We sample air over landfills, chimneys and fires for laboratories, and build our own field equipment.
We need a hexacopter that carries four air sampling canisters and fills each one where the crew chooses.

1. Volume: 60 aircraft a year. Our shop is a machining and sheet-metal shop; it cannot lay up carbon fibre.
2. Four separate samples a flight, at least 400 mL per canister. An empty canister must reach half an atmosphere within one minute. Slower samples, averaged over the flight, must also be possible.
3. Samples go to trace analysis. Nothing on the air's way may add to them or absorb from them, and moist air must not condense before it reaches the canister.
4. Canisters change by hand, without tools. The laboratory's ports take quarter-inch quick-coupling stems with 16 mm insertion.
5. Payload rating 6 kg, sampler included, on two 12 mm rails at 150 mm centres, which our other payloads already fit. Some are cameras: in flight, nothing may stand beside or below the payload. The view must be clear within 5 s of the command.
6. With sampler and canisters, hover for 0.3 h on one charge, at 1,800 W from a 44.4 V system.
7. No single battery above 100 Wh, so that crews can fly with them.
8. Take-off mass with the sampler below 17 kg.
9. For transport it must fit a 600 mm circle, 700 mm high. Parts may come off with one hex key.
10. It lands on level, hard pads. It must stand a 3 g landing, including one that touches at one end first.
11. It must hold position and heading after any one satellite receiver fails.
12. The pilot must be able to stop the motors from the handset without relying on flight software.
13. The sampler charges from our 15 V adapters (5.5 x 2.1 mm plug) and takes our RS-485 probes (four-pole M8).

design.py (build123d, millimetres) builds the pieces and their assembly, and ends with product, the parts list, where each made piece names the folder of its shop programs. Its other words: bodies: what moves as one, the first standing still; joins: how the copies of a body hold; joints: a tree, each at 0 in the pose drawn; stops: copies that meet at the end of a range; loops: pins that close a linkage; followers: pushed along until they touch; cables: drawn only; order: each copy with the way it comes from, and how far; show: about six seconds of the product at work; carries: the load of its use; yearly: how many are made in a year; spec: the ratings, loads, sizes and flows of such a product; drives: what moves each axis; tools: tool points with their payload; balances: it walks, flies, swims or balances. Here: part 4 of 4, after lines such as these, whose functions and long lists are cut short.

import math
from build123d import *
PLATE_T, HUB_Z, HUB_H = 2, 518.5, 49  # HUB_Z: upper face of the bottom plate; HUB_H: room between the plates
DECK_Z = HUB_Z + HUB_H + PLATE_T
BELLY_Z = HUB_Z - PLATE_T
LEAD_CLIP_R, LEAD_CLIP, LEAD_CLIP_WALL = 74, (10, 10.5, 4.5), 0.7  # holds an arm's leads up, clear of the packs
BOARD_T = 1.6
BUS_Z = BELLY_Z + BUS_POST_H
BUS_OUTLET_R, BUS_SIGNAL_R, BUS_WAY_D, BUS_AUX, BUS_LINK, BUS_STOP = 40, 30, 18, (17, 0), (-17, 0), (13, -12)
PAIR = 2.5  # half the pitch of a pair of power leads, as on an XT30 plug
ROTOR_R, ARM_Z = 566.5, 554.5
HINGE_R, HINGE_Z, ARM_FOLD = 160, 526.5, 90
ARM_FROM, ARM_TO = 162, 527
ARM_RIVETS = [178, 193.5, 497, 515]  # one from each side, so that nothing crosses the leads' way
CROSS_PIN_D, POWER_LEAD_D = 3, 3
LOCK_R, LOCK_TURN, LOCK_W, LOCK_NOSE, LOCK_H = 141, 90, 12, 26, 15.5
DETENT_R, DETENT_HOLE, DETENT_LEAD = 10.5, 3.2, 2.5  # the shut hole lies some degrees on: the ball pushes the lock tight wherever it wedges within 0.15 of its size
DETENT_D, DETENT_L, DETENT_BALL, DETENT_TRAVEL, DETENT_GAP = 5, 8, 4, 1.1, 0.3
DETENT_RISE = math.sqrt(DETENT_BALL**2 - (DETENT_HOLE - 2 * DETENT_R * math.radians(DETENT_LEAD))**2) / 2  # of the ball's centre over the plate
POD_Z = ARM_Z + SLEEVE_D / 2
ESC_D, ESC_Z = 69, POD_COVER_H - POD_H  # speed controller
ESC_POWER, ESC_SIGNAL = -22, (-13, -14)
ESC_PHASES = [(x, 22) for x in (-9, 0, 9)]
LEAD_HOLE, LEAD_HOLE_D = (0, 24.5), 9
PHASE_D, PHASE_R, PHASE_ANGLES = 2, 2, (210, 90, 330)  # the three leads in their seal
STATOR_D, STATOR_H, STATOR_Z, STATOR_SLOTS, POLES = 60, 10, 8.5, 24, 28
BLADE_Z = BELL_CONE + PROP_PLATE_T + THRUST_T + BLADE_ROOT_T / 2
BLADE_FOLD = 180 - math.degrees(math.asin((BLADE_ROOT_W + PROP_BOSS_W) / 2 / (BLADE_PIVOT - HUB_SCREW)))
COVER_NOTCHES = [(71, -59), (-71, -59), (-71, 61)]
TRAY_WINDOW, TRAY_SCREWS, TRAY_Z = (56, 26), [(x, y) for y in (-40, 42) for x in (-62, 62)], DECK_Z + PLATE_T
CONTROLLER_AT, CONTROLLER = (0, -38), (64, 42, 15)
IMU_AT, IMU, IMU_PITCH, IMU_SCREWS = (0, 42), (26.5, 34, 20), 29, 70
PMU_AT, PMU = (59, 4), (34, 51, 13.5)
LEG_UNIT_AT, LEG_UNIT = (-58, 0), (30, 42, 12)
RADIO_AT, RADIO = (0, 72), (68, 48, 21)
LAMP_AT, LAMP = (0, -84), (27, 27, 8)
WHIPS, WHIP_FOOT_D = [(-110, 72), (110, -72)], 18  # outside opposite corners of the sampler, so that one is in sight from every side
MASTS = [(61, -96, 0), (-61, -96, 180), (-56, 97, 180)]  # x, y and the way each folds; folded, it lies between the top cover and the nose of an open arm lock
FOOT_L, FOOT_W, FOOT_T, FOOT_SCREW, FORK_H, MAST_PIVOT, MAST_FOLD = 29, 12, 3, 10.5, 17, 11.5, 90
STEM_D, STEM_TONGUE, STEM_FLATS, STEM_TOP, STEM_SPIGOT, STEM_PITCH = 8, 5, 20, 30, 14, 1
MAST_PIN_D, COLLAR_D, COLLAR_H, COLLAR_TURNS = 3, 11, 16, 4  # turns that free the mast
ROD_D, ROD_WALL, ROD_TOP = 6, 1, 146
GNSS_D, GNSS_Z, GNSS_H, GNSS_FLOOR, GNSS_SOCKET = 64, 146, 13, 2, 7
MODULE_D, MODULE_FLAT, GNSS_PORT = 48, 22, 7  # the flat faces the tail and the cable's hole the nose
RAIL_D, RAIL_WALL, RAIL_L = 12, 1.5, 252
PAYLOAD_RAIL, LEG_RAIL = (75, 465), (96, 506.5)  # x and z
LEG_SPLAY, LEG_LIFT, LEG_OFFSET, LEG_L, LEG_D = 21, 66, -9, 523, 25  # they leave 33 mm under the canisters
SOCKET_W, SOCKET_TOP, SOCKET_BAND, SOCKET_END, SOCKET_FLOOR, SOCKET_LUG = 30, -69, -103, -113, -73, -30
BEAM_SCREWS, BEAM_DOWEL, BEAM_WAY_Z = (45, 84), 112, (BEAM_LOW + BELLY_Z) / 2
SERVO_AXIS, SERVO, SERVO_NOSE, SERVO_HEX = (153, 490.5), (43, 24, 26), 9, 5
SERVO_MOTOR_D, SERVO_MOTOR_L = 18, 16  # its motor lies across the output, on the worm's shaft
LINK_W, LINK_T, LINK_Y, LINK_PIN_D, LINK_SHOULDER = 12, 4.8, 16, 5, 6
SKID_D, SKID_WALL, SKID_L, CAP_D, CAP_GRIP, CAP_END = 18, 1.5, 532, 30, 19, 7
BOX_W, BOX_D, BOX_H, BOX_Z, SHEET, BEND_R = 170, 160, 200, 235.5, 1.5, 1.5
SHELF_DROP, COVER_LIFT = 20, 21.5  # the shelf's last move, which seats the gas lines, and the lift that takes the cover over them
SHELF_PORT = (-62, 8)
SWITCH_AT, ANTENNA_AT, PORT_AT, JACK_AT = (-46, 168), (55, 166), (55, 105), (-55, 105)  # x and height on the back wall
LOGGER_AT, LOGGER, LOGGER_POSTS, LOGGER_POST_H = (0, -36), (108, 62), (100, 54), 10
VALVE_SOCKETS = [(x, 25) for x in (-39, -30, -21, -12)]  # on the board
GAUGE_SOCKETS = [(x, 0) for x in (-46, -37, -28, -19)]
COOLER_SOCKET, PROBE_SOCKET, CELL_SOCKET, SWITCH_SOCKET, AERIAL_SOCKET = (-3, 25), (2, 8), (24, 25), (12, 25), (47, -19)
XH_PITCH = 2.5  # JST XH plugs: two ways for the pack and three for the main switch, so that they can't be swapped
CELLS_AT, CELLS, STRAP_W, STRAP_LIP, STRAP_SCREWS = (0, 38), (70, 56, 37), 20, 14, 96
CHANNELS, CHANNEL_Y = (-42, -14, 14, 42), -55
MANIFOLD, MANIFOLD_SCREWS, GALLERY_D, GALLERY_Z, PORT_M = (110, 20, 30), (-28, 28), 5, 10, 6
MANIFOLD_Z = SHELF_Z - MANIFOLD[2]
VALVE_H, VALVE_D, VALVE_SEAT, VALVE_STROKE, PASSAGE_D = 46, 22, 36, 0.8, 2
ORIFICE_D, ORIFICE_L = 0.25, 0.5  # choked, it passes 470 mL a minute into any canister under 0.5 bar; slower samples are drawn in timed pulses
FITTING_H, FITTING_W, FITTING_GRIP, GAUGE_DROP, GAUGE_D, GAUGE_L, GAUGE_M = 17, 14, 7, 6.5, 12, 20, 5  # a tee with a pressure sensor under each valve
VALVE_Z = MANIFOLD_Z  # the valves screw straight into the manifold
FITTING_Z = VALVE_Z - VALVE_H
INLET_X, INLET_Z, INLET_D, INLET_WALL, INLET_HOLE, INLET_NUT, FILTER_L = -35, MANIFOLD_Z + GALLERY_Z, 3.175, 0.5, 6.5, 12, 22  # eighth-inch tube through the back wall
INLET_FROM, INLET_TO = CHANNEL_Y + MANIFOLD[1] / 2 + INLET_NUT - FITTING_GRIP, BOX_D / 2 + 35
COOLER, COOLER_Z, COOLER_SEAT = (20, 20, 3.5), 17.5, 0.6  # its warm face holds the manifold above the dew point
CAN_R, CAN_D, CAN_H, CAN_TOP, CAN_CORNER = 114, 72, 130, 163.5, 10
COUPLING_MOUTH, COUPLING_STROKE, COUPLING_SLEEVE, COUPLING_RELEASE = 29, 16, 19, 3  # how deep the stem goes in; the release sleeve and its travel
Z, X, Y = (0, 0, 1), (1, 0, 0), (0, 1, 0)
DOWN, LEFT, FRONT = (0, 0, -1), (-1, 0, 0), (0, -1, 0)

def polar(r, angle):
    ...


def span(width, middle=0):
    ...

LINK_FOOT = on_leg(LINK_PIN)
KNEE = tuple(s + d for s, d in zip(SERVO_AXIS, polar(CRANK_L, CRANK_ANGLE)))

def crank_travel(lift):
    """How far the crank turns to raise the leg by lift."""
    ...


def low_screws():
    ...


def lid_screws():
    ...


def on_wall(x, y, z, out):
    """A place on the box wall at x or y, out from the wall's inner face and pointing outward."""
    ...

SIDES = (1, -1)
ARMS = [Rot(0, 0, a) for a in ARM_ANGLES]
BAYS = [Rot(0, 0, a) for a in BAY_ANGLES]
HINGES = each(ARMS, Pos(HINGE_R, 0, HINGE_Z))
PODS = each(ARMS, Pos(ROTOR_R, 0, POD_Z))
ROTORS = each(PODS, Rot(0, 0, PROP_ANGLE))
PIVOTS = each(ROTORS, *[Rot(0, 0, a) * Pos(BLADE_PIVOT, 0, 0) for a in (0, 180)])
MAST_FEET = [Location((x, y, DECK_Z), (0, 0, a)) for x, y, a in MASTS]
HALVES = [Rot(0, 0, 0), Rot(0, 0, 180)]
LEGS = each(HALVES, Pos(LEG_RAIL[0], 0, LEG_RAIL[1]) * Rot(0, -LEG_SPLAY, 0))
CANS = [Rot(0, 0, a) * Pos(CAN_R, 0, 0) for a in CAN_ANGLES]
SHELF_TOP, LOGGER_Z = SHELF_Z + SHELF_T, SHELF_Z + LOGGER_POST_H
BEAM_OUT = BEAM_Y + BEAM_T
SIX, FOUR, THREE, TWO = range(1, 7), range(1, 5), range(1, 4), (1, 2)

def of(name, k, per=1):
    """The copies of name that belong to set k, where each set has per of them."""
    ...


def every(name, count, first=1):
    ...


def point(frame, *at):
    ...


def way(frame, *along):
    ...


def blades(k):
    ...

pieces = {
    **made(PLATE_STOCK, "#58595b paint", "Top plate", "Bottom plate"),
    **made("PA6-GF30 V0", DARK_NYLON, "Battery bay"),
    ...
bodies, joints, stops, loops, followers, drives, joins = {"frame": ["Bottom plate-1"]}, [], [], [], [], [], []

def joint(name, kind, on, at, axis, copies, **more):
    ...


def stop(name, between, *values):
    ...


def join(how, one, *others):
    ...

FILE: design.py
for k, hinge, rotor in zip(SIX, HINGES, ROTORS):
    arm, lock, detent, spin = f"arm {k}", f"lock {k}", f"detent {k}", f"rotor {k}"
    leg_out = {f"leg tube {k // 3 + 1}": 420} if k in (1, 4) else {}  # the side arms fold with the legs taken off
    joint(lock, "hinge", "frame", point(ARMS[k - 1], LOCK_R, 0, DECK_Z), Z, [f"Arm lock-{k}", f"Detent body-{k}"], range=[0, LOCK_TURN], holds_by=[f"Detent ball-{k}", "Top plate-1"])
    stop(lock, [f"Arm lock-{k}", f"Root sleeve-{k}"], 0)
    stop(lock, [f"Arm lock-{k}", f"Lock pin-{k}"], LOCK_TURN)
    flush = DETENT_GAP + DETENT_BALL / 2 - DETENT_RISE
    joint(detent, "slide", lock, point(ARMS[k - 1], LOCK_R + DETENT_R, 0, DECK_Z), Z, [f"Detent ball-{k}"], range=[flush - DETENT_TRAVEL, flush])
    stop(detent, [f"Detent ball-{k}", f"Detent body-{k}"], flush - DETENT_TRAVEL, flush)
    followers.append({"joint": detent, "between": [f"Detent ball-{k}", "Top plate-1"], "toward": -1})
    joint(arm, "hinge", "frame", point(hinge, 0, 0, 0), way(hinge, *Y),
          [f"{name}-{k}" for name in ("Root sleeve", "Arm tube", "Motor pod", "Speed controller", "Thermal pad", "Pod cover", "Motor base", "Stator", "Root bush", "Port bush", "Lead bush")]
          + of("Hinge bush", k, 2) + of("Arm rivet", k, 8) + of("Pod screw", k, 3) + of("Motor screw", k, 4) + of("Bearing outer ring", k, 2),
          range=[0, ARM_FOLD], after={lock: LOCK_TURN, **leg_out}, holds_by=[f"Arm lock-{k}", f"Root sleeve-{k}"])
    stop(arm, [f"Root sleeve-{k}", f"Arm bracket-{k}"], 0, ARM_FOLD)
    joint(spin, "hinge", arm, point(rotor, 0, 0, 0), Z,
          [f"{name}-{k}" for name in ("Motor bell", "Magnet ring", "Motor shaft", "Bearing spacer", "Shaft shim", "Shaft clip", "Propeller hub", "Propeller cap")]
          + [c for name in ("Bearing inner ring", "Thrust washer", "Blade washer", "Blade screw", "Propeller screw") for c in of(name, k, 2)])
    drives.append({"joint": spin, "by": [f"Stator-{k}", f"Magnet ring-{k}"], "rated": 0.9, "peak": 1.4, "speed": 5200 * 6})  # 13 A and 20 A at 0.073 N m an ampere; hover asks 0.65
    for i, copy in zip((2 * k - 1, 2 * k), blades(k)):
        joint(f"blade {i}", "hinge", spin, point(PIVOTS[i - 1], 0, 0, BLADE_Z), Z, [copy], range=[-BLADE_FOLD, BLADE_FOLD], holds_by=[f"Blade washer-{i}", copy])
        stop(f"blade {i}", [copy, f"Propeller hub-{k}"], -BLADE_FOLD, BLADE_FOLD)
    join("glue", f"Arm tube-{k}", f"Root sleeve-{k}", f"Motor pod-{k}")
    join("press", f"Root sleeve-{k}", *of("Hinge bush", k, 2), f"Root bush-{k}")
    join("stake", f"Arm tube-{k}", *of("Arm rivet", k, 8))
    join("press", f"Motor pod-{k}", f"Lead bush-{k}")
    join("glue", f"Motor pod-{k}", f"Port bush-{k}")
    join("press", f"Motor base-{k}", *of("Bearing outer ring", k, 2))
    join("press", f"Motor shaft-{k}", f"Motor bell-{k}", *of("Bearing inner ring", k, 2))
    join("press", f"Arm bracket-{k}", f"Lock pin-{k}")
    join("glue", f"Arm lock-{k}", f"Detent body-{k}")
    join("glue", "Top plate-1", f"Lead clip-{k}")
    join("glue", f"Motor base-{k}", f"Stator-{k}")
    join("glue", f"Motor bell-{k}", f"Magnet ring-{k}")
    join("glue", f"Pod cover-{k}", f"Thermal pad-{k}")
    join("snap", f"Flight battery-{k}", f"Battery bay-{k}")

for k, side, leg in zip(TWO, SIDES, LEGS):
    axis, crank, swing, pull = [0, -side, 0], f"crank {k}", f"leg {k}", f"leg tube {k}"
    place = lambda p, y=0: [side * p[0], y, p[1]]
    joint(crank, "hinge", "frame", place(SERVO_AXIS), axis,
          [c for name in ("Crank", "Knee washer", "Knee screw") for c in of(name, k, 2)] + [f"{name}-{k}" for name in ("Knee pin", "Servo output", "Crank washer", "Crank screw")],
          range=[0, crank_travel(LEG_LIFT)], lifted=True, holds_by=[f"Servo case-{k}", f"Servo output-{k}"])
    stop(crank, [f"Crank-{2 * k}", f"Crank stop-{2 * k}"], 0)
    drives.append({"joint": crank, "by": [f"Servo case-{k}", f"Servo output-{k}"], "rated": 1, "peak": 3, "speed": 60})
    joint(swing, "hinge", "frame", place(LEG_RAIL), axis,
          [f"{name}-{k}" for name in ("Leg socket", "Socket screw", "Socket pin")] + [c for name in ("Pivot bush", "Link screw", "Link washer") for c in of(name, k, 2)])
    for i, y in ((2 * k - 1, -LINK_Y - LINK_T / 2), (2 * k, LINK_Y + LINK_T / 2)):
        joint(f"link {i}", "hinge", crank, place(KNEE, y), axis, [f"Link-{i}"])
        loops.append({"between": [f"link {i}", swing], "at": place(LINK_FOOT, y), "axis": axis})
    joint(pull, "slide", swing, point(leg, LEG_OFFSET, 0, SOCKET_END), way(leg, *DOWN),
          [f"{name}-{k}" for name in ("Leg tube", "Spring collar", "Spring hook", "Collar screw", "Collar nut", "Skid tee", "Tee screw", "Skid", "Skid pin")] + of("Tee pin", k, 2) + of("Skid cap", k, 2),
          range=[0, 420], comes_out=True, lifted=True, holds_by=[f"Leg socket-{k}", f"Leg tube-{k}"])
    stop(pull, [f"Leg tube-{k}", f"Leg socket-{k}"], 0)
    join("press", f"Leg socket-{k}", *of("Pivot bush", k, 2), f"Socket pin-{k}")
    join("press", f"Retract beam-{k}", *[f"{name}-{i}" for name in ("Crank bush", "Crank stop") for i in (k, k + 2)], f"Belly dowel-{4 + k}", f"Belly dowel-{6 + k}")
    join("glue", f"Retract beam-{k}", f"Beam bush-{k}")
    join("clamp", f"Leg tube-{k}", f"Spring collar-{k}", f"Skid tee-{k}")
    join("glue", f"Spring collar-{k}", f"Spring hook-{k}")
    join("press", f"Skid tee-{k}", *of("Tee pin", k, 2), f"Skid pin-{k}")
    join("glue", f"Skid-{k}", f"Skid tee-{k}")
    join("press", f"Skid-{k}", *of("Skid cap", k, 2))

for k, foot in zip(THREE, MAST_FEET):
    mast, collar = f"mast {k}", f"collar {k}"
    joint(mast, "hinge", "frame", point(foot, 0, 0, MAST_PIVOT), way(foot, *Y),
          [f"{name}-{k}" for name in ("Mast stem", "Mast rod", "Rod pin", "Receiver pin", "Receiver base", "Receiver module", "Receiver dome")],
          range=[0, MAST_FOLD], after={collar: 360 * COLLAR_TURNS}, holds_by=[f"Mast collar-{k}", f"Mast foot-{k}"])
    stop(mast, [f"Mast stem-{k}", f"Mast foot-{k}"], 0, MAST_FOLD)
    joint(collar, "screw", mast, point(foot, 0, 0, FORK_H), Z, [f"Mast collar-{k}"], pitch=STEM_PITCH, range=[0, 360 * (STEM_TOP - FORK_H + 1) / STEM_PITCH], comes_out=True)
    stop(collar, [f"Mast collar-{k}", f"Mast foot-{k}"], 0)
    join("press", f"Mast foot-{k}", f"Mast pin-{k}")
    join("press", f"Mast stem-{k}", f"Rod pin-{k}")
    join("press", f"Receiver base-{k}", f"Receiver pin-{k}")
    join("glue", f"Mast rod-{k}", f"Mast stem-{k}", f"Receiver base-{k}")
    join("glue", f"Receiver base-{k}", f"Receiver module-{k}", f"Receiver dome-{k}")

GAS_LINES = [f"Gas line {side}-1" for side in ("left", "front", "back", "right")]
for k, x, line in zip(FOUR, CHANNELS, GAS_LINES):
    joint(f"valve {k}", "slide", "frame", [x, CHANNEL_Y, VALVE_Z - VALVE_SEAT], Z, [f"Valve plunger-{k}"], range=[0, VALVE_STROKE])
    stop(f"valve {k}", [f"Valve plunger-{k}", f"Valve body-{k}"], 0, VALVE_STROKE)
    drives.append({"joint": f"valve {k}", "by": [f"Valve body-{k}", f"Valve plunger-{k}"], "rated": 4, "peak": 6, "speed": 80})
    joint(f"canister {k}", "slide", "frame", point(CANS[k - 1], 0, 0, BOX_Z), DOWN,  # changed as the aircraft stands on the pad
          [f"{name}-{k}" for name in ("Coupling stem", "Canister neck", "Canister lid", "Canister shell", "Canister cup")],
          range=[0, COUPLING_STROKE + 2], comes_out=True, holds_by=[f"Coupling body-{k}", f"Coupling stem-{k}"])
    stop(f"canister {k}", [f"Coupling stem-{k}", f"Coupling body-{k}"], 0)
    join("crimp", line, f"Tube fitting-{k}", f"Coupling body-{k}")  # here and at the neck a nut swages a ferrule onto the tube
    join("crimp", f"Canister neck-{k}", f"Coupling stem-{k}")
    join("weld", f"Canister lid-{k}", f"Canister shell-{k}", f"Canister neck-{k}")  # TIG under argon
    join("weld", f"Canister cup-{k}", f"Canister shell-{k}")
    join("press", f"Rail-{k}", f"Rail plug-{k}", f"Rail plug-{k + 4}")
    join("press", f"Rail hanger-{k}", f"Belly dowel-{k}")
    join("clamp", f"Rail hanger-{k}", f"Rail-{(k + 1) // 2}", f"Rail-{(k + 1) // 2 + 2}")
    join("clamp", f"Rail clamp-{k}", f"Rail-{(k + 1) // 2 + 2}")

join("press", "Bottom plate-1", *every("Hub standoff", 6), *every("Belly nut", 8), *every("Hanger nut", 4), "Grommet-1")
join("press", "Top plate-1", *every("Plate nut", 8), *every("Station nut", 9))
join("press", "Avionics tray-1", *every("Plate nut", 2, 9), "Tray grommet-1")
join("solder", "Distribution board-1", *every("Battery plug", 6))
join("glue", "Avionics tray-1", "Flight controller-1", "Power module-1", "Leg controller-1")  # all cased units stick on foam tape
join("glue", "Sensor bracket-1", *every("Inertial unit", 2))
join("glue", "Bottom plate-1", "Radio-1", "Status lamp-1", *every("Radio antenna", 2))
join("press", "Box chassis-1", *every("Box nut", 6), "Inlet grommet-1")
join("crimp", "Inlet tube-1", "Inlet fitting-1", "Inlet filter-1")
join("press", "Box lid-1", *every("Box nut", 6, 7))
join("press", "Shelf-1", *every("Box nut", 2, 13), *every("Board standoff", 4), "Grommet-2")
join("glue", "Shelf-1", "Battery pad-1")
join("press", "Box chassis-1", "Main switch-1")  # it snaps in by spring ribs of its own


def put(copies, side=None, travel=15, frame=None, **more):
    step = {"put": [copies] if isinstance(copies, str) else list(copies), **more}
    return {**step, "from": way(frame, *side) if frame else list(side), "travel": travel} if side else step


def group(name, *steps):
    return {"group": name, "steps": list(steps)}


def arm_steps(k):
    f, one = ARMS[k - 1], lambda name: f"{name}-{k}"
    bush, outer, inner = (of(name, k, 2) for name in ("Hinge bush", "Bearing outer ring", "Bearing inner ring"))
    return [
        group(f"rotor {k}", put(one("Motor bell")), put(one("Magnet ring"), DOWN, 20), put(one("Motor shaft"), Z, 40)),
        group(f"motor {k}", put(one("Motor base")), put([outer[0], inner[0]], DOWN, 8), put(one("Bearing spacer"), Z, 22), put([outer[1], inner[1]], Z, 8),
              put(one("Stator"), Z, 20), put(f"@rotor {k}", Z, 32),  # pressed in while a sleeve backs the lower inner ring
              put(one("Shaft shim"), DOWN), put(one("Shaft clip"), LEFT, 14, f)),
        group(f"lock {k}", put(one("Arm lock")), put([one("Detent body"), one("Detent ball")], DOWN)),
        group(f"pod {k}", put(one("Motor pod")), put(one("Port bush"), LEFT, 48, f), put(one("Lead bush"), DOWN, 35)),
        group(f"arm {k}", put(one("Root sleeve")), put(bush[0], FRONT, 8, f), put(bush[1], Y, 8, f), put(one("Root bush"), X, 48, f),
              put(one("Arm tube"), X, 45, f), put(f"@pod {k}", X, 45, f),
              put(of("Arm rivet", k, 8)[:4], FRONT, 10, f), put(of("Arm rivet", k, 8)[4:], Y, 10, f), put(f"@motor {k}", Z), put(of("Motor screw", k, 4), DOWN, 35),
              put(one("Speed controller"), DOWN), put(one("Thermal pad"), DOWN),
              put(one("Pod cover"), DOWN), put(of("Pod screw", k, 3), DOWN), put(one("Arm bracket"), LEFT, 25, f), put(one("Hinge pin"), FRONT, 48, f),
              put(one("Hinge clip"), X, 12, f), put(one("Lock pin"), Z))]


def mast_steps(k):
    one = lambda name: f"{name}-{k}"
    return [group(f"mast {k}", put(one("Mast foot")), put(one("Mast stem"), Z), put(one("Mast pin"), Y), put(one("Mast collar"), Z, 30)),
            group(f"receiver {k}", put(one("Mast rod")), put(one("Receiver base"), Z), put(one("Receiver pin"), FRONT, GNSS_D), put(one("Receiver module"), Z), put(one("Receiver dome"), Z))]


def leg_steps(k):
    f, one, pins, caps = LEGS[k - 1], lambda name: f"{name}-{k}", of("Tee pin", k, 2), of("Skid cap", k, 2)
    bush = of("Pivot bush", k, 2)
    return [
        group(f"leg {k}", put(one("Skid tee")), put(one("Skid"), Y, SKID_L / 2 + 20, f), put(one("Skid pin"), X, 30, f), put(caps[0], FRONT, 25, f), put(caps[1], Y, 25, f),
              put(one("Leg tube"), Z, 35, f), put(pins, Y, 30, f), put(one("Tee screw"), FRONT, 15, f), put(one("Spring collar"), Z, 215, f),
              put(one("Collar screw"), FRONT, 15, f), put(one("Collar nut"), Y, 8, f), put(one("Spring hook"), X, 10, f)),
        group(f"socket {k}", put(one("Leg socket")), put(bush[0], FRONT, 15, f), put(bush[1], Y, 15, f), put(one("Socket pin"), Y, 35, f)),
        group(f"crankshaft {k}", put(one("Knee pin")),  # its screws are tightened once both hubs stand in their bushes
              *[put(copy, side) for name in ("Link", "Crank", "Knee washer", "Knee screw") for copy, side in zip(of(name, k, 2), (FRONT, Y))]),
        group(f"beam {k}", put(one("Retract beam")), put([one("Beam bush"), *[f"{name}-{i}" for name in ("Crank bush", "Crank stop") for i in (k, k + 2)]], Y, 15, HALVES[k - 1]),
              put([f"Belly dowel-{4 + k}", f"Belly dowel-{6 + k}"], Z))]


def wall_steps(name, places, first, sign):
    return [put(f"{name}-{first + i}", way(on_wall(*p, 0), 0, 0, sign), 8) for i, p in enumerate(places)]


order = [
    *[step for k in SIX for step in arm_steps(k)], *[step for k in THREE for step in mast_steps(k)], *[step for k in TWO for step in leg_steps(k)],
    *[group(f"canister {k}", put(f"Canister lid-{k}"), put(f"Canister neck-{k}", Z), put(f"Canister shell-{k}", DOWN), put(f"Canister cup-{k}", DOWN)) for k in FOUR],
    *[group(f"hanger {k}", put(f"Rail hanger-{k}"), put(f"Belly dowel-{k}", Z)) for k in FOUR],
    group("bus", put("Distribution board-1"), put(every("Battery plug", 6), Z)),
    group("retracts", put("@beam 2"), *[put([f"Servo case-{k}", f"Servo output-{k}"], Y, 20) for k in TWO], put(every("Servo screw", 8), FRONT),
          put([f"@crankshaft {k}" for k in TWO], FRONT, 18), put(every("Crank washer", 2), FRONT), put(every("Crank screw", 2), FRONT, 12), put("@beam 1", FRONT, 18)),
    group("tray", put("Avionics tray-1"), put(every("Plate nut", 2, 9), DOWN), put("Tray grommet-1", Z),
          put(["Flight controller-1", "Power module-1", "Leg controller-1", "Sensor bracket-1"], Z), put(every("Deck screw", 2, 9), Z), put(every("Inertial unit", 2), Z)),
    group("deck", put("Top plate-1"), put(every("Plate nut", 8) + every("Station nut", 9) + every("Lead clip", 6), DOWN), put(every("Station screw", 9), Z),
          put([f"@mast {k}" for k in THREE], Z), put(every("Mast screw", 6), Z, 55), put(every("Mast nut", 6), DOWN)),
    group("shelf", put("Shelf-1"), put(every("Board standoff", 4) + every("Box nut", 2, 13), DOWN), put("Grommet-2", Z), put(every("Lid post", 2), Z), put(every("Post screw", 2), DOWN),
          put("Manifold-1", DOWN), put(every("Shelf screw", 2, 9), Z, 60), put("Gallery plug-1", X, 25), put("Gallery plug-2", LEFT, 25), put("Inlet fitting-1", Y),
          put("Cooler module-1", Y), put("Heat sink-1", Y), put(every("Sink screw", 2), Y, 25),
          *[put([f"Valve body-{k}", f"Valve plunger-{k}"], DOWN) for k in FOUR], put(every("Tube fitting", 4), DOWN),
          put(every("Pressure sensor", 4), Y), put(GAS_LINES, DOWN),
          put("Sampler board-1", Z), put(every("Board screw", 4), Z), put("Battery pad-1", Z), put("Sampler battery-1", Z), put("Battery strap-1", Z, 45), put(every("Box screw", 2, 13), Z)),
    group("lid", put("Box lid-1"), *wall_steps("Box nut", lid_screws(), 7, -1), put(every("Rail clamp", 4), Z), put(every("Clamp foot screw", 8), DOWN)),

    group("sampler", put("Box chassis-1"), *wall_steps("Box nut", low_screws(), 1, -1), put("Tab cross-1", DOWN), put(every("Tab screw", 8), Z),
          put(["Sampler antenna-1", "Sensor socket-1", "Charging jack-1", "Inlet grommet-1"], Y, 22), put(["Antenna nut-1", "Socket nut-1", "Jack nut-1"], FRONT, BOX_D),
          *[put([f"Coupling body-{k}", f"Coupling stem-{k}"], DOWN, 20) for k in FOUR], put(every("Coupling washer", 4), Z),
          put(every("Coupling nut", 4), Z),  # left loose until the lines are in
          put(every("Pillar", 4), Z), put(every("Shelf screw", 4), DOWN), put("@shelf", path=[[0, 0, SHELF_DROP], [0, -40, 0], [0, 0, BOX_H]]), put(every("Shelf screw", 4, 5), Z, 60),
          put("Main switch-1", Y, 22), put("Inlet tube-1", Y, BOX_D), put("Inlet filter-1", Y),
          put("@lid", Z, 25), put(every("Post screw", 2, 3), Z), *wall_steps("Box screw", lid_screws()[4:], 11, 1)),
    put("Bottom plate-1"), put(every("Hub standoff", 6), DOWN), put(every("Belly nut", 8) + every("Hanger nut", 4) + ["Grommet-1"], Z),
    put([f"@hanger {k}" for k in FOUR], DOWN), put("@retracts", DOWN),
    *[put([f"Hanger foot screw-{k}", f"Hanger foot screw-{k + 2}"], path=[[0, 0, -15], [0, y, 0]]) for k, y in zip(TWO, (-80, 80))],
    put(every("Belly screw", 8), DOWN, 60),  # from below, where they stay in reach; tightened once the rails are in
    put("Cross bar-1", Y), put("Cross bar-2", FRONT), put(every("Bar screw", 2), FRONT, 18), put(every("Bar screw", 2, 3), Y, 18),
    put([f"@arm {k}" for k in SIX], Z), put(every("Bracket screw", 12), DOWN),  # left half a turn loose, so that each bracket leans into its slots; tightened once the deck is down
    put(every("Battery bay", 6), Z, 60),
    put("@deck", Z), put(every("Bracket screw", 12, 13) + every("Bay screw", 12), Z, 55),
    put(every("Lock washer", 6), Z, 50), put([f"@lock {k}" for k in SIX], Z, 50), put(every("Lock screw", 6), Z, 55),
    put("@bus", Z, 60), put(every("Distribution screw", 6), Z, 60), put("@tray", Z, 50), put(every("Deck screw", 4, 5), Z, 50),
    put("Top cover-1", Z, 50), put(every("Deck screw", 4), Z, 50), put(["Radio-1", "Status lamp-1", *every("Radio antenna", 2)], DOWN),
    *[put(f"@socket {k}", path=[[-30 * side, 0, 0], [0, 0, -130]]) for k, side in zip(TWO, SIDES)], put(every("Rail", 2), Y, RAIL_L + 5),
    put(every("Link washer", 2), LEFT, 45), put(every("Link washer", 2, 3), X, 45), put(["Link screw-1", "Link screw-3"], FRONT, 18), put(["Link screw-2", "Link screw-4"], Y, 18),
    put([f"Hanger screw-{i}" for i in (1, 3, 5, 7)], DOWN),
    put("@sampler", DOWN, 40), put(every("Rail", 2, 3), Y, RAIL_L + 5), put([f"Hanger screw-{i}" for i in (2, 4, 6, 8)], DOWN),
    put(every("Clamp screw", 2), X), put(every("Clamp screw", 2, 3), LEFT), put(every("Rail plug", 4), FRONT), put(every("Rail plug", 4, 5), Y),
    put("Box cover-1", path=[[0, 0, COVER_LIFT], [0, -2 * BOX_D, 0]]), *wall_steps("Box screw", low_screws() + lid_screws()[:4], 1, 1),
    *[step for k in TWO for step in (put(f"@leg {k}", DOWN, 45, LEGS[k - 1]), put(f"Socket screw-{k}", FRONT, 30, LEGS[k - 1]))],
    put([f"@canister {k}" for k in FOUR], DOWN), put([f"@receiver {k}" for k in THREE], Z, 20), put(every("Rod pin", 3), FRONT),
    put(every("Propeller hub", 6), Z), put(every("Thrust washer", 12), Z), put(every("Blade CCW", 6) + every("Blade CW", 6), Z), put(every("Blade washer", 12), Z),
    put(every("Propeller cap", 6), Z), put(every("Blade screw", 12) + every("Propeller screw", 12), Z, 20),
    *[put(f"Flight battery-{k}", X, 120, BAYS[k - 1]) for k in SIX],
]


def lead(d, finish, *corners):
    """A cable through corners, each (body, point), bent at three and a half diameters."""
    points = [Vector(p) for _, p in corners]
    ways = [(b - a).normalized() for a, b in zip(points, points[1:])]
    through = [(corners[0][0], points[0], ways[0])]
    for (body, _), p, a, b in zip(corners[1:], points[1:], ways, ways[1:]):
        reach = 3.5 * d * math.tan(math.radians(a.get_angle(b)) / 2)
        through += [(body, p - a * reach, a), (body, p + b * reach, b)] if reach > 0.5 else [(body, p, a)]
    through.append((corners[-1][0], points[-1], ways[-1]))
    return {"d": d, "finish": finish, "through": [[body, [round(v, 2) for v in p], [round(v, 3) for v in a]] for body, p, a in through]}


def on(body, *points, frame=Pos()):
    return [(body, point(frame, *p)) for p in points]


RED, SHEATH, SIGNAL = "red rubber", "black rubber", "#b4b4b6 rubber"
BUS_TOP, ESC_TOP, LOGGER_TOP = BUS_Z + BOARD_T, POD_Z + ESC_Z + BOARD_T, LOGGER_Z + BOARD_T


def arm_cables(k):
    """Power and signal leads, plugged in at the hub and clipped above the packs, with a loop for the fold behind the hinge, a grip in the root and slack in the smooth tube;
    and the motor's three phases, looped in the pod, so that the speed controller comes out far enough to be turned over."""
    arm, frame, high, low, wave = f"arm {k}", ARMS[k - 1], DECK_Z - PLATE_T - LEAD_CLIP[2] / 2, HUB_Z + 4, 7
    loop = [(100, high), (100, low), (126, low)]
    slack = [(138, ARM_Z), (ARM_RIVETS[1] + 12, ARM_Z), *[(240 + 34 * i, ARM_Z + wave * (-1)**i) for i in range(7)], (ARM_TO - 20, ARM_Z + 5.6)]
    run = lambda y: on("frame", *[(r, y, z) for r, z in loop], frame=frame) + on(arm, *[(r, y, z) for r, z in slack], frame=frame)
    leads = [lead(POWER_LEAD_D, finish, *on("frame", (BUS_OUTLET_R, y, BUS_TOP), (BUS_OUTLET_R, y, high), frame=frame), *run(y),
                  *on(arm, (ROTOR_R + ESC_POWER, y, ARM_Z + 8), (ROTOR_R + ESC_POWER, y, ESC_TOP), frame=frame)) for y, finish in ((PAIR, RED), (-PAIR, SHEATH))]
    x, y = ROTOR_R + ESC_SIGNAL[0], ESC_SIGNAL[1] - 0.2
    leads.append(lead(2, SIGNAL, *on("frame", (BUS_SIGNAL_R, 0, BUS_TOP), (BUS_SIGNAL_R, 0, high), frame=frame), *run(0),
                      *on(arm, (x, 0, ARM_Z + 6.6), (x, y, ARM_Z + 6.6), (x, y, ESC_TOP), frame=frame)))
    for i, ((x, y), angle) in enumerate(zip(ESC_PHASES, PHASE_ANGLES)):
        seal, out = [a + b for a, b in zip(LEAD_HOLE, polar(PHASE_R, angle))], 2.2 * (2 - i)
        leads.append(lead(PHASE_D, SHEATH, *on(arm, (x, y, ESC_Z + BOARD_T), (x, y, -11.5), (-3 - out, 0, -13), (-3 - out, -21 - out, -13), (12 + out, -21 - out, -8),
                                               (12 + out, 0, -7), (*seal, -10.6), (*seal, STATOR_Z - 2.2), frame=PODS[k - 1])))
    return leads


def receiver_cable(k):
    (x, y, _), (nx, ny) = MASTS[k - 1], COVER_NOTCHES[k - 1]
    sx, sy = math.copysign(1, nx), math.copysign(1, ny)
    inside = [(sx * 58, -46, 3.4), (sx * 46, -40, 9), (sx * (CONTROLLER[0] / 2 - 2), -40, 9)] if ny < 0 else [(-58, 48, 3.4), (-37, 27, 12), (-37, -6, 18), (-37, -28, 10), (2 - CONTROLLER[0] / 2, -28, 10)]
    deck, beside = Pos(0, 0, DECK_Z), y + ROD_D / 2 + 1
    down = [(x, y + GNSS_PORT, GNSS_Z + GNSS_FLOOR + 2), (x, y + GNSS_PORT, GNSS_Z - 12), (x, beside, GNSS_Z - 24), (x, beside, 62), (x + sx * 11, beside + 1, 48)]
    return lead(1.8, SIGNAL, *on(f"mast {k}", *down, frame=deck), *on("frame", (nx + sx * 14, ny + sy * 14, 2), *inside, frame=deck))


def hub_cables():
    fc, imu, pmu, legs = CONTROLLER_AT[1] + CONTROLLER[1] / 2 - 2, IMU_AT[1] - IMU[1] / 2 + 2, PMU_AT[0] - PMU[0] / 2 + 2, LEG_UNIT_AT[0] + LEG_UNIT[0] / 2 - 2
    radio, radio_z, low, high = RADIO_AT[1] - RADIO[1] / 2 + 2, BEAM_WAY_Z, TRAY_Z + 4.5, TRAY_Z + 8.5
    servo = (SERVO_AXIS[0] + SERVO_NOSE - SERVO[0] - SERVO_MOTOR_L, BEAM_OUT + SERVO[2] / 2, SERVO_AXIS[1])
    rear, front = [(x - math.copysign(WHIP_FOOT_D / 2, x), y, BELLY_Z - 1) for x, y in WHIPS]
    runs = [
        (3, [(*BUS_AUX, BUS_TOP), (*BUS_AUX, high), (pmu, 0, high)]),
        (2.8, [(*BUS_LINK, BUS_TOP), (*BUS_LINK, low + 1), (BUS_LINK[0], fc, low + 1)]),
        (2, [(*BUS_STOP, BUS_TOP), (*BUS_STOP, BUS_TOP + 20), (0, 0, BUS_TOP + 20), (0, 0, radio_z + 2.2), (0, radio, radio_z + 2.2)]),
        (1.6, [(-BUS_STOP[0], BUS_STOP[1], BUS_TOP), (-BUS_STOP[0], BUS_STOP[1], BUS_TOP + 20), (0, -3, BUS_TOP + 20), (0, -3, radio_z), (0, radio, radio_z)]),  # second stop lead
        (2, [(pmu, -8, low), (24, -8, low), (24, fc, low)]),
        (2, [(pmu, 18, low), (legs, 13, low)]),
        (2, [(-24, fc, low), (-24, -10, low), (legs, -10, low)]),
        (2, [(pmu, 6, low), (3, 6, low), (2, 5, radio_z), (2, radio, radio_z)]),
        (2, [(-4, fc, high), (-4, 5, high), (-2, 5, radio_z), (-2, radio, radio_z)]),
        (1.8, [(0, fc, low), (0, -6, low), (0, -6, BEAM_WAY_Z), (0, -44, BEAM_WAY_Z), (0, -58, BELLY_Z - 4), (0, LAMP_AT[1] + LAMP[1] / 2, BELLY_Z - 4)]),
        *[(2, [(x, fc, high + 2.5), (x, imu, high + 2.5)]) for x in span(IMU_PITCH - 8)],
        *[(2, [(legs, 3 + 2.5 * s, high), (5 * s, -1, high), (5 * s, -1, servo[2]), (70 * s, servo[1], servo[2]), (s * servo[0], *servo[1:])]) for s in SIDES],
        (1.2, [(2 - RADIO[0] / 2, rear[1], radio_z), (-50, rear[1], radio_z), (-70, *rear[1:]), rear]),
        (1.2, [(0, radio, radio_z - 2.4), (0, -42, radio_z - 2.4), (40, *front[1:]), front])]
    return [lead(d, SHEATH, *on("frame", *run)) for d, run in runs]


def sampler_cables():
    socket = lambda p, z=LOGGER_TOP: (LOGGER_AT[0] + p[0], LOGGER_AT[1] + p[1], z)
    loads = [(p, (x, CHANNEL_Y + VALVE_D / 2, VALVE_Z - 22)) for p, x in zip(VALVE_SOCKETS, CHANNELS)]
    loads += [(p, (x, CHANNEL_Y + FITTING_W / 2 + GAUGE_L, FITTING_Z - GAUGE_DROP)) for p, x in zip(GAUGE_SOCKETS, CHANNELS)]
    runs = []
    ways = [(SHELF_PORT[0] + 2.8 * (i % 4 - 1.5), SHELF_PORT[1] + 2.8 * (i // 4 - 1.5)) for i in range(15)]
    down = lambda i, p, z: [socket(p), socket(p, LOGGER_TOP + 20 + i), (*ways[i], LOGGER_TOP + 20 + i), (*ways[i], z)]
    for i, (p, (x, y, z)) in enumerate(loads):
        runs.append([*down(i, p, z), (x, y + 16, z), (x, y, z)])
    cooler_y, below = CHANNEL_Y + MANIFOLD[1] / 2 + 1.4, MANIFOLD_Z - 4
    runs.append([*down(12, COOLER_SOCKET, below), (0, cooler_y, below), (0, cooler_y, MANIFOLD_Z + COOLER_Z - COOLER[1] / 2)])
    port_z, jack_z, switch_z, aerial_z = (BOX_Z + at[1] for at in (PORT_AT, JACK_AT, SWITCH_AT, ANTENNA_AT))
    runs.append([*down(13, PROBE_SOCKET, port_z), (PORT_AT[0], 45, port_z), (PORT_AT[0], BOX_D / 2 - 8, port_z)])
    charger = (CELLS_AT[0] - CELLS[0] / 2, CELLS_AT[1] - 20, SHELF_TOP + 12)
    runs.append([(JACK_AT[0], BOX_D / 2 - 13, jack_z), (JACK_AT[0], 45, jack_z), (*ways[14], jack_z), (*ways[14], charger[2]), charger])
    single = []
    for side, finish in ((-1, RED), (1, SHEATH)):
        cell, switch = [(x + XH_PITCH * (pins - 1) / 2 * side, y) for (x, y), pins in ((CELL_SOCKET, 2), (SWITCH_SOCKET, 3))]
        single += [(finish, [socket(cell), socket(cell, switch_z), (socket(cell)[0] + 3 * side, CELLS_AT[1] - CELLS[1] / 2, switch_z)]),
                   (RED, [socket(switch), socket(switch, switch_z + 3), (SWITCH_AT[0] + 3.5 * side, 2, switch_z), (SWITCH_AT[0] + 3.5 * side, BOX_D / 2 - 17.1, switch_z)])]
    coax = [socket(AERIAL_SOCKET), socket(AERIAL_SOCKET, aerial_z), (ANTENNA_AT[0], 40, aerial_z), (ANTENNA_AT[0], BOX_D / 2 - 8, aerial_z)]
    return [lead(2.2, SHEATH, *on("frame", *run)) for run in runs] + [lead(1.8, finish, *on("frame", *run)) for finish, run in single] + [lead(1.2, SHEATH, *on("frame", *coax))]


# Rails and what they feed
# 44.4 V, 40 A in hover, 120 A peak: six packs in three series pairs, joined on the distribution board; each pack has its own protection.
#   Their data contacts share an isolated CAN bus. Any pack's button wakes all six, and they switch on together only if all answer and lie within 0.2 V.
#   They report voltage, current and temperature to the flight controller, which arms only with six sound packs.
#   Six speed controllers, good for 25 A, for the motors' 20 A peak: red and black 1.5 mm2 leads from an XT30 socket through the arm; throttle, telemetry and run line by the grey lead;
#   three phase leads to the stator with a bullet plug in each loop. The plugs on the leads, and the braided sleeve round each arm's three, are left undrawn
#   Power module, 2 A: twin lead from the board's fused outlet.
# 12 V 5 A from the power module: the leg controller, which drives and reads both servos by three-core leads.
# 12 V 1 A from the power module: the radio alone, with its two antennas.
#   Motor stop, in the air as on the ground: the guarded button on the pilot's transmitter shuts two stop contacts in the radio, each with its own twin lead to the distribution board; either is enough.
#   Six transistors there pull the run lines low, which shuts off each speed controller's gate supply: the drives are cut without the flight controller or any
#   motor's processor. It latches until it is reset with the throttle down.
#   At arming the board sends a test current through a resistor across each stop contact, and frees the run lines only if both leads pass it.
#   In flight, broken stop leads or a lost link leave the motors running.
# 9 V 2 A from the power module: the flight controller, which feeds and reads two inertial units and three receivers by CAN leads, drives the lamp and
#   the leg controller, and has one ten-core lead to the distribution board for six throttles, their telemetry and the packs' bus.
#   Fail-safe in the air: on a lost link, low charge or a pack's fault the motors keep running; the aircraft holds its place for three seconds, flies home by its receivers,
#   lowers its legs and lands. Without a fix it sinks slowly where it is. It disarms on the stick command at any time, and by itself when it lies tipped past 70 degrees or loses its link on the ground.
# 11.1 V 1.6 A from the sampler's pack, through its fuse and the main switch: four valves and the cooler on the sampler board's transistors,
#   and the probe socket behind a 0.5 A fuse and a diode of its own, so that nothing feeds back.
#   The probe's four-core lead ends in a five-way JST GH plug, which fits no sensor's socket; a TVS array beside it clamps both RS-485 lines to ground.
#   The processor follows each canister's pressure and spaces the valve's pulses, of 50 ms or more, to hold the mean flow that is set, up to 400 mL a minute.
# 15 V 1 A from a mains adapter, by the charging jack and a twin lead to the charger in that pack, which ends at 12.6 V and works only between 0 and 45 C.
# 3.3 V 0.2 A from the sampler board: its processor, clock, memory and radio, and four pressure sensors by three-core leads;
#   each canister's vacuum is logged before and after its sample. A coin cell keeps the clock going.
cables = [*[c for k in SIX for c in arm_cables(k)], *[receiver_cable(k) for k in THREE], *hub_cables(), *sampler_cables()]


def spinning(turns):
    return {f"rotor {k}": (1 if k % 2 else -1) * 360 * turns for k in SIX}


def legs_at(angle):
    return {f"crank {k}": angle for k in TWO}


product = {
    "name": "Hexacopter with a four-channel canister air sampler",
    "yearly": 60,
    "pieces": pieces, "bodies": bodies, "joins": joins, "joints": joints, "stops": stops, "loops": loops, "followers": followers, "drives": drives, "order": order, "cables": cables,
    "balances": True,
    "tools": [{"on": "Rail-3", "at": [0, 0, PAYLOAD_RAIL[1]], "payload_kg": 6}],
    "show": [{"move": spinning(2), "seconds": 1.2, "steady": True},
             {"move": {**spinning(6), **legs_at(crank_travel(LEG_LIFT))}, "seconds": 2, "steady": True},
             {"move": {**spinning(8), **{f"valve {k}": VALVE_STROKE for k in FOUR}}, "seconds": 1, "steady": True},
             {"move": {**spinning(12), **legs_at(0), **{f"valve {k}": 0 for k in FOUR}}, "seconds": 2, "steady": True}],
    "carries": [{"on": ["Rail-3", "Rail-4"], "newtons": 60}],
    "spec": {"grams": 14600,
             "volts": 44.4, "watts": 1800, "run_hours": 0.3,
             "loads": [{"on": "Propeller hub-1", "newtons": 50, "way": Z},  # a rotor's full thrust
                       {"on": "Skid tee-1", "newtons": 220, "way": Z},  # a leg's share of a landing at 3 g
                       {"on": "Skid cap-1", "newtons": 220, "way": Z}],  # and the same on one end of its skid
             "flows": [{"of": "air", "in": [INLET_X, INLET_TO - FITTING_GRIP + FILTER_L - 2, INLET_Z], "out": point(can, 0, 0, CAN_TOP + 3),
                        "open": {f"valve {k}": VALVE_STROKE}, "shut": {f"valve {k}": 0}, "bore": 0.8 * ORIFICE_D} for k, can in zip(FOUR, CANS)]},
}
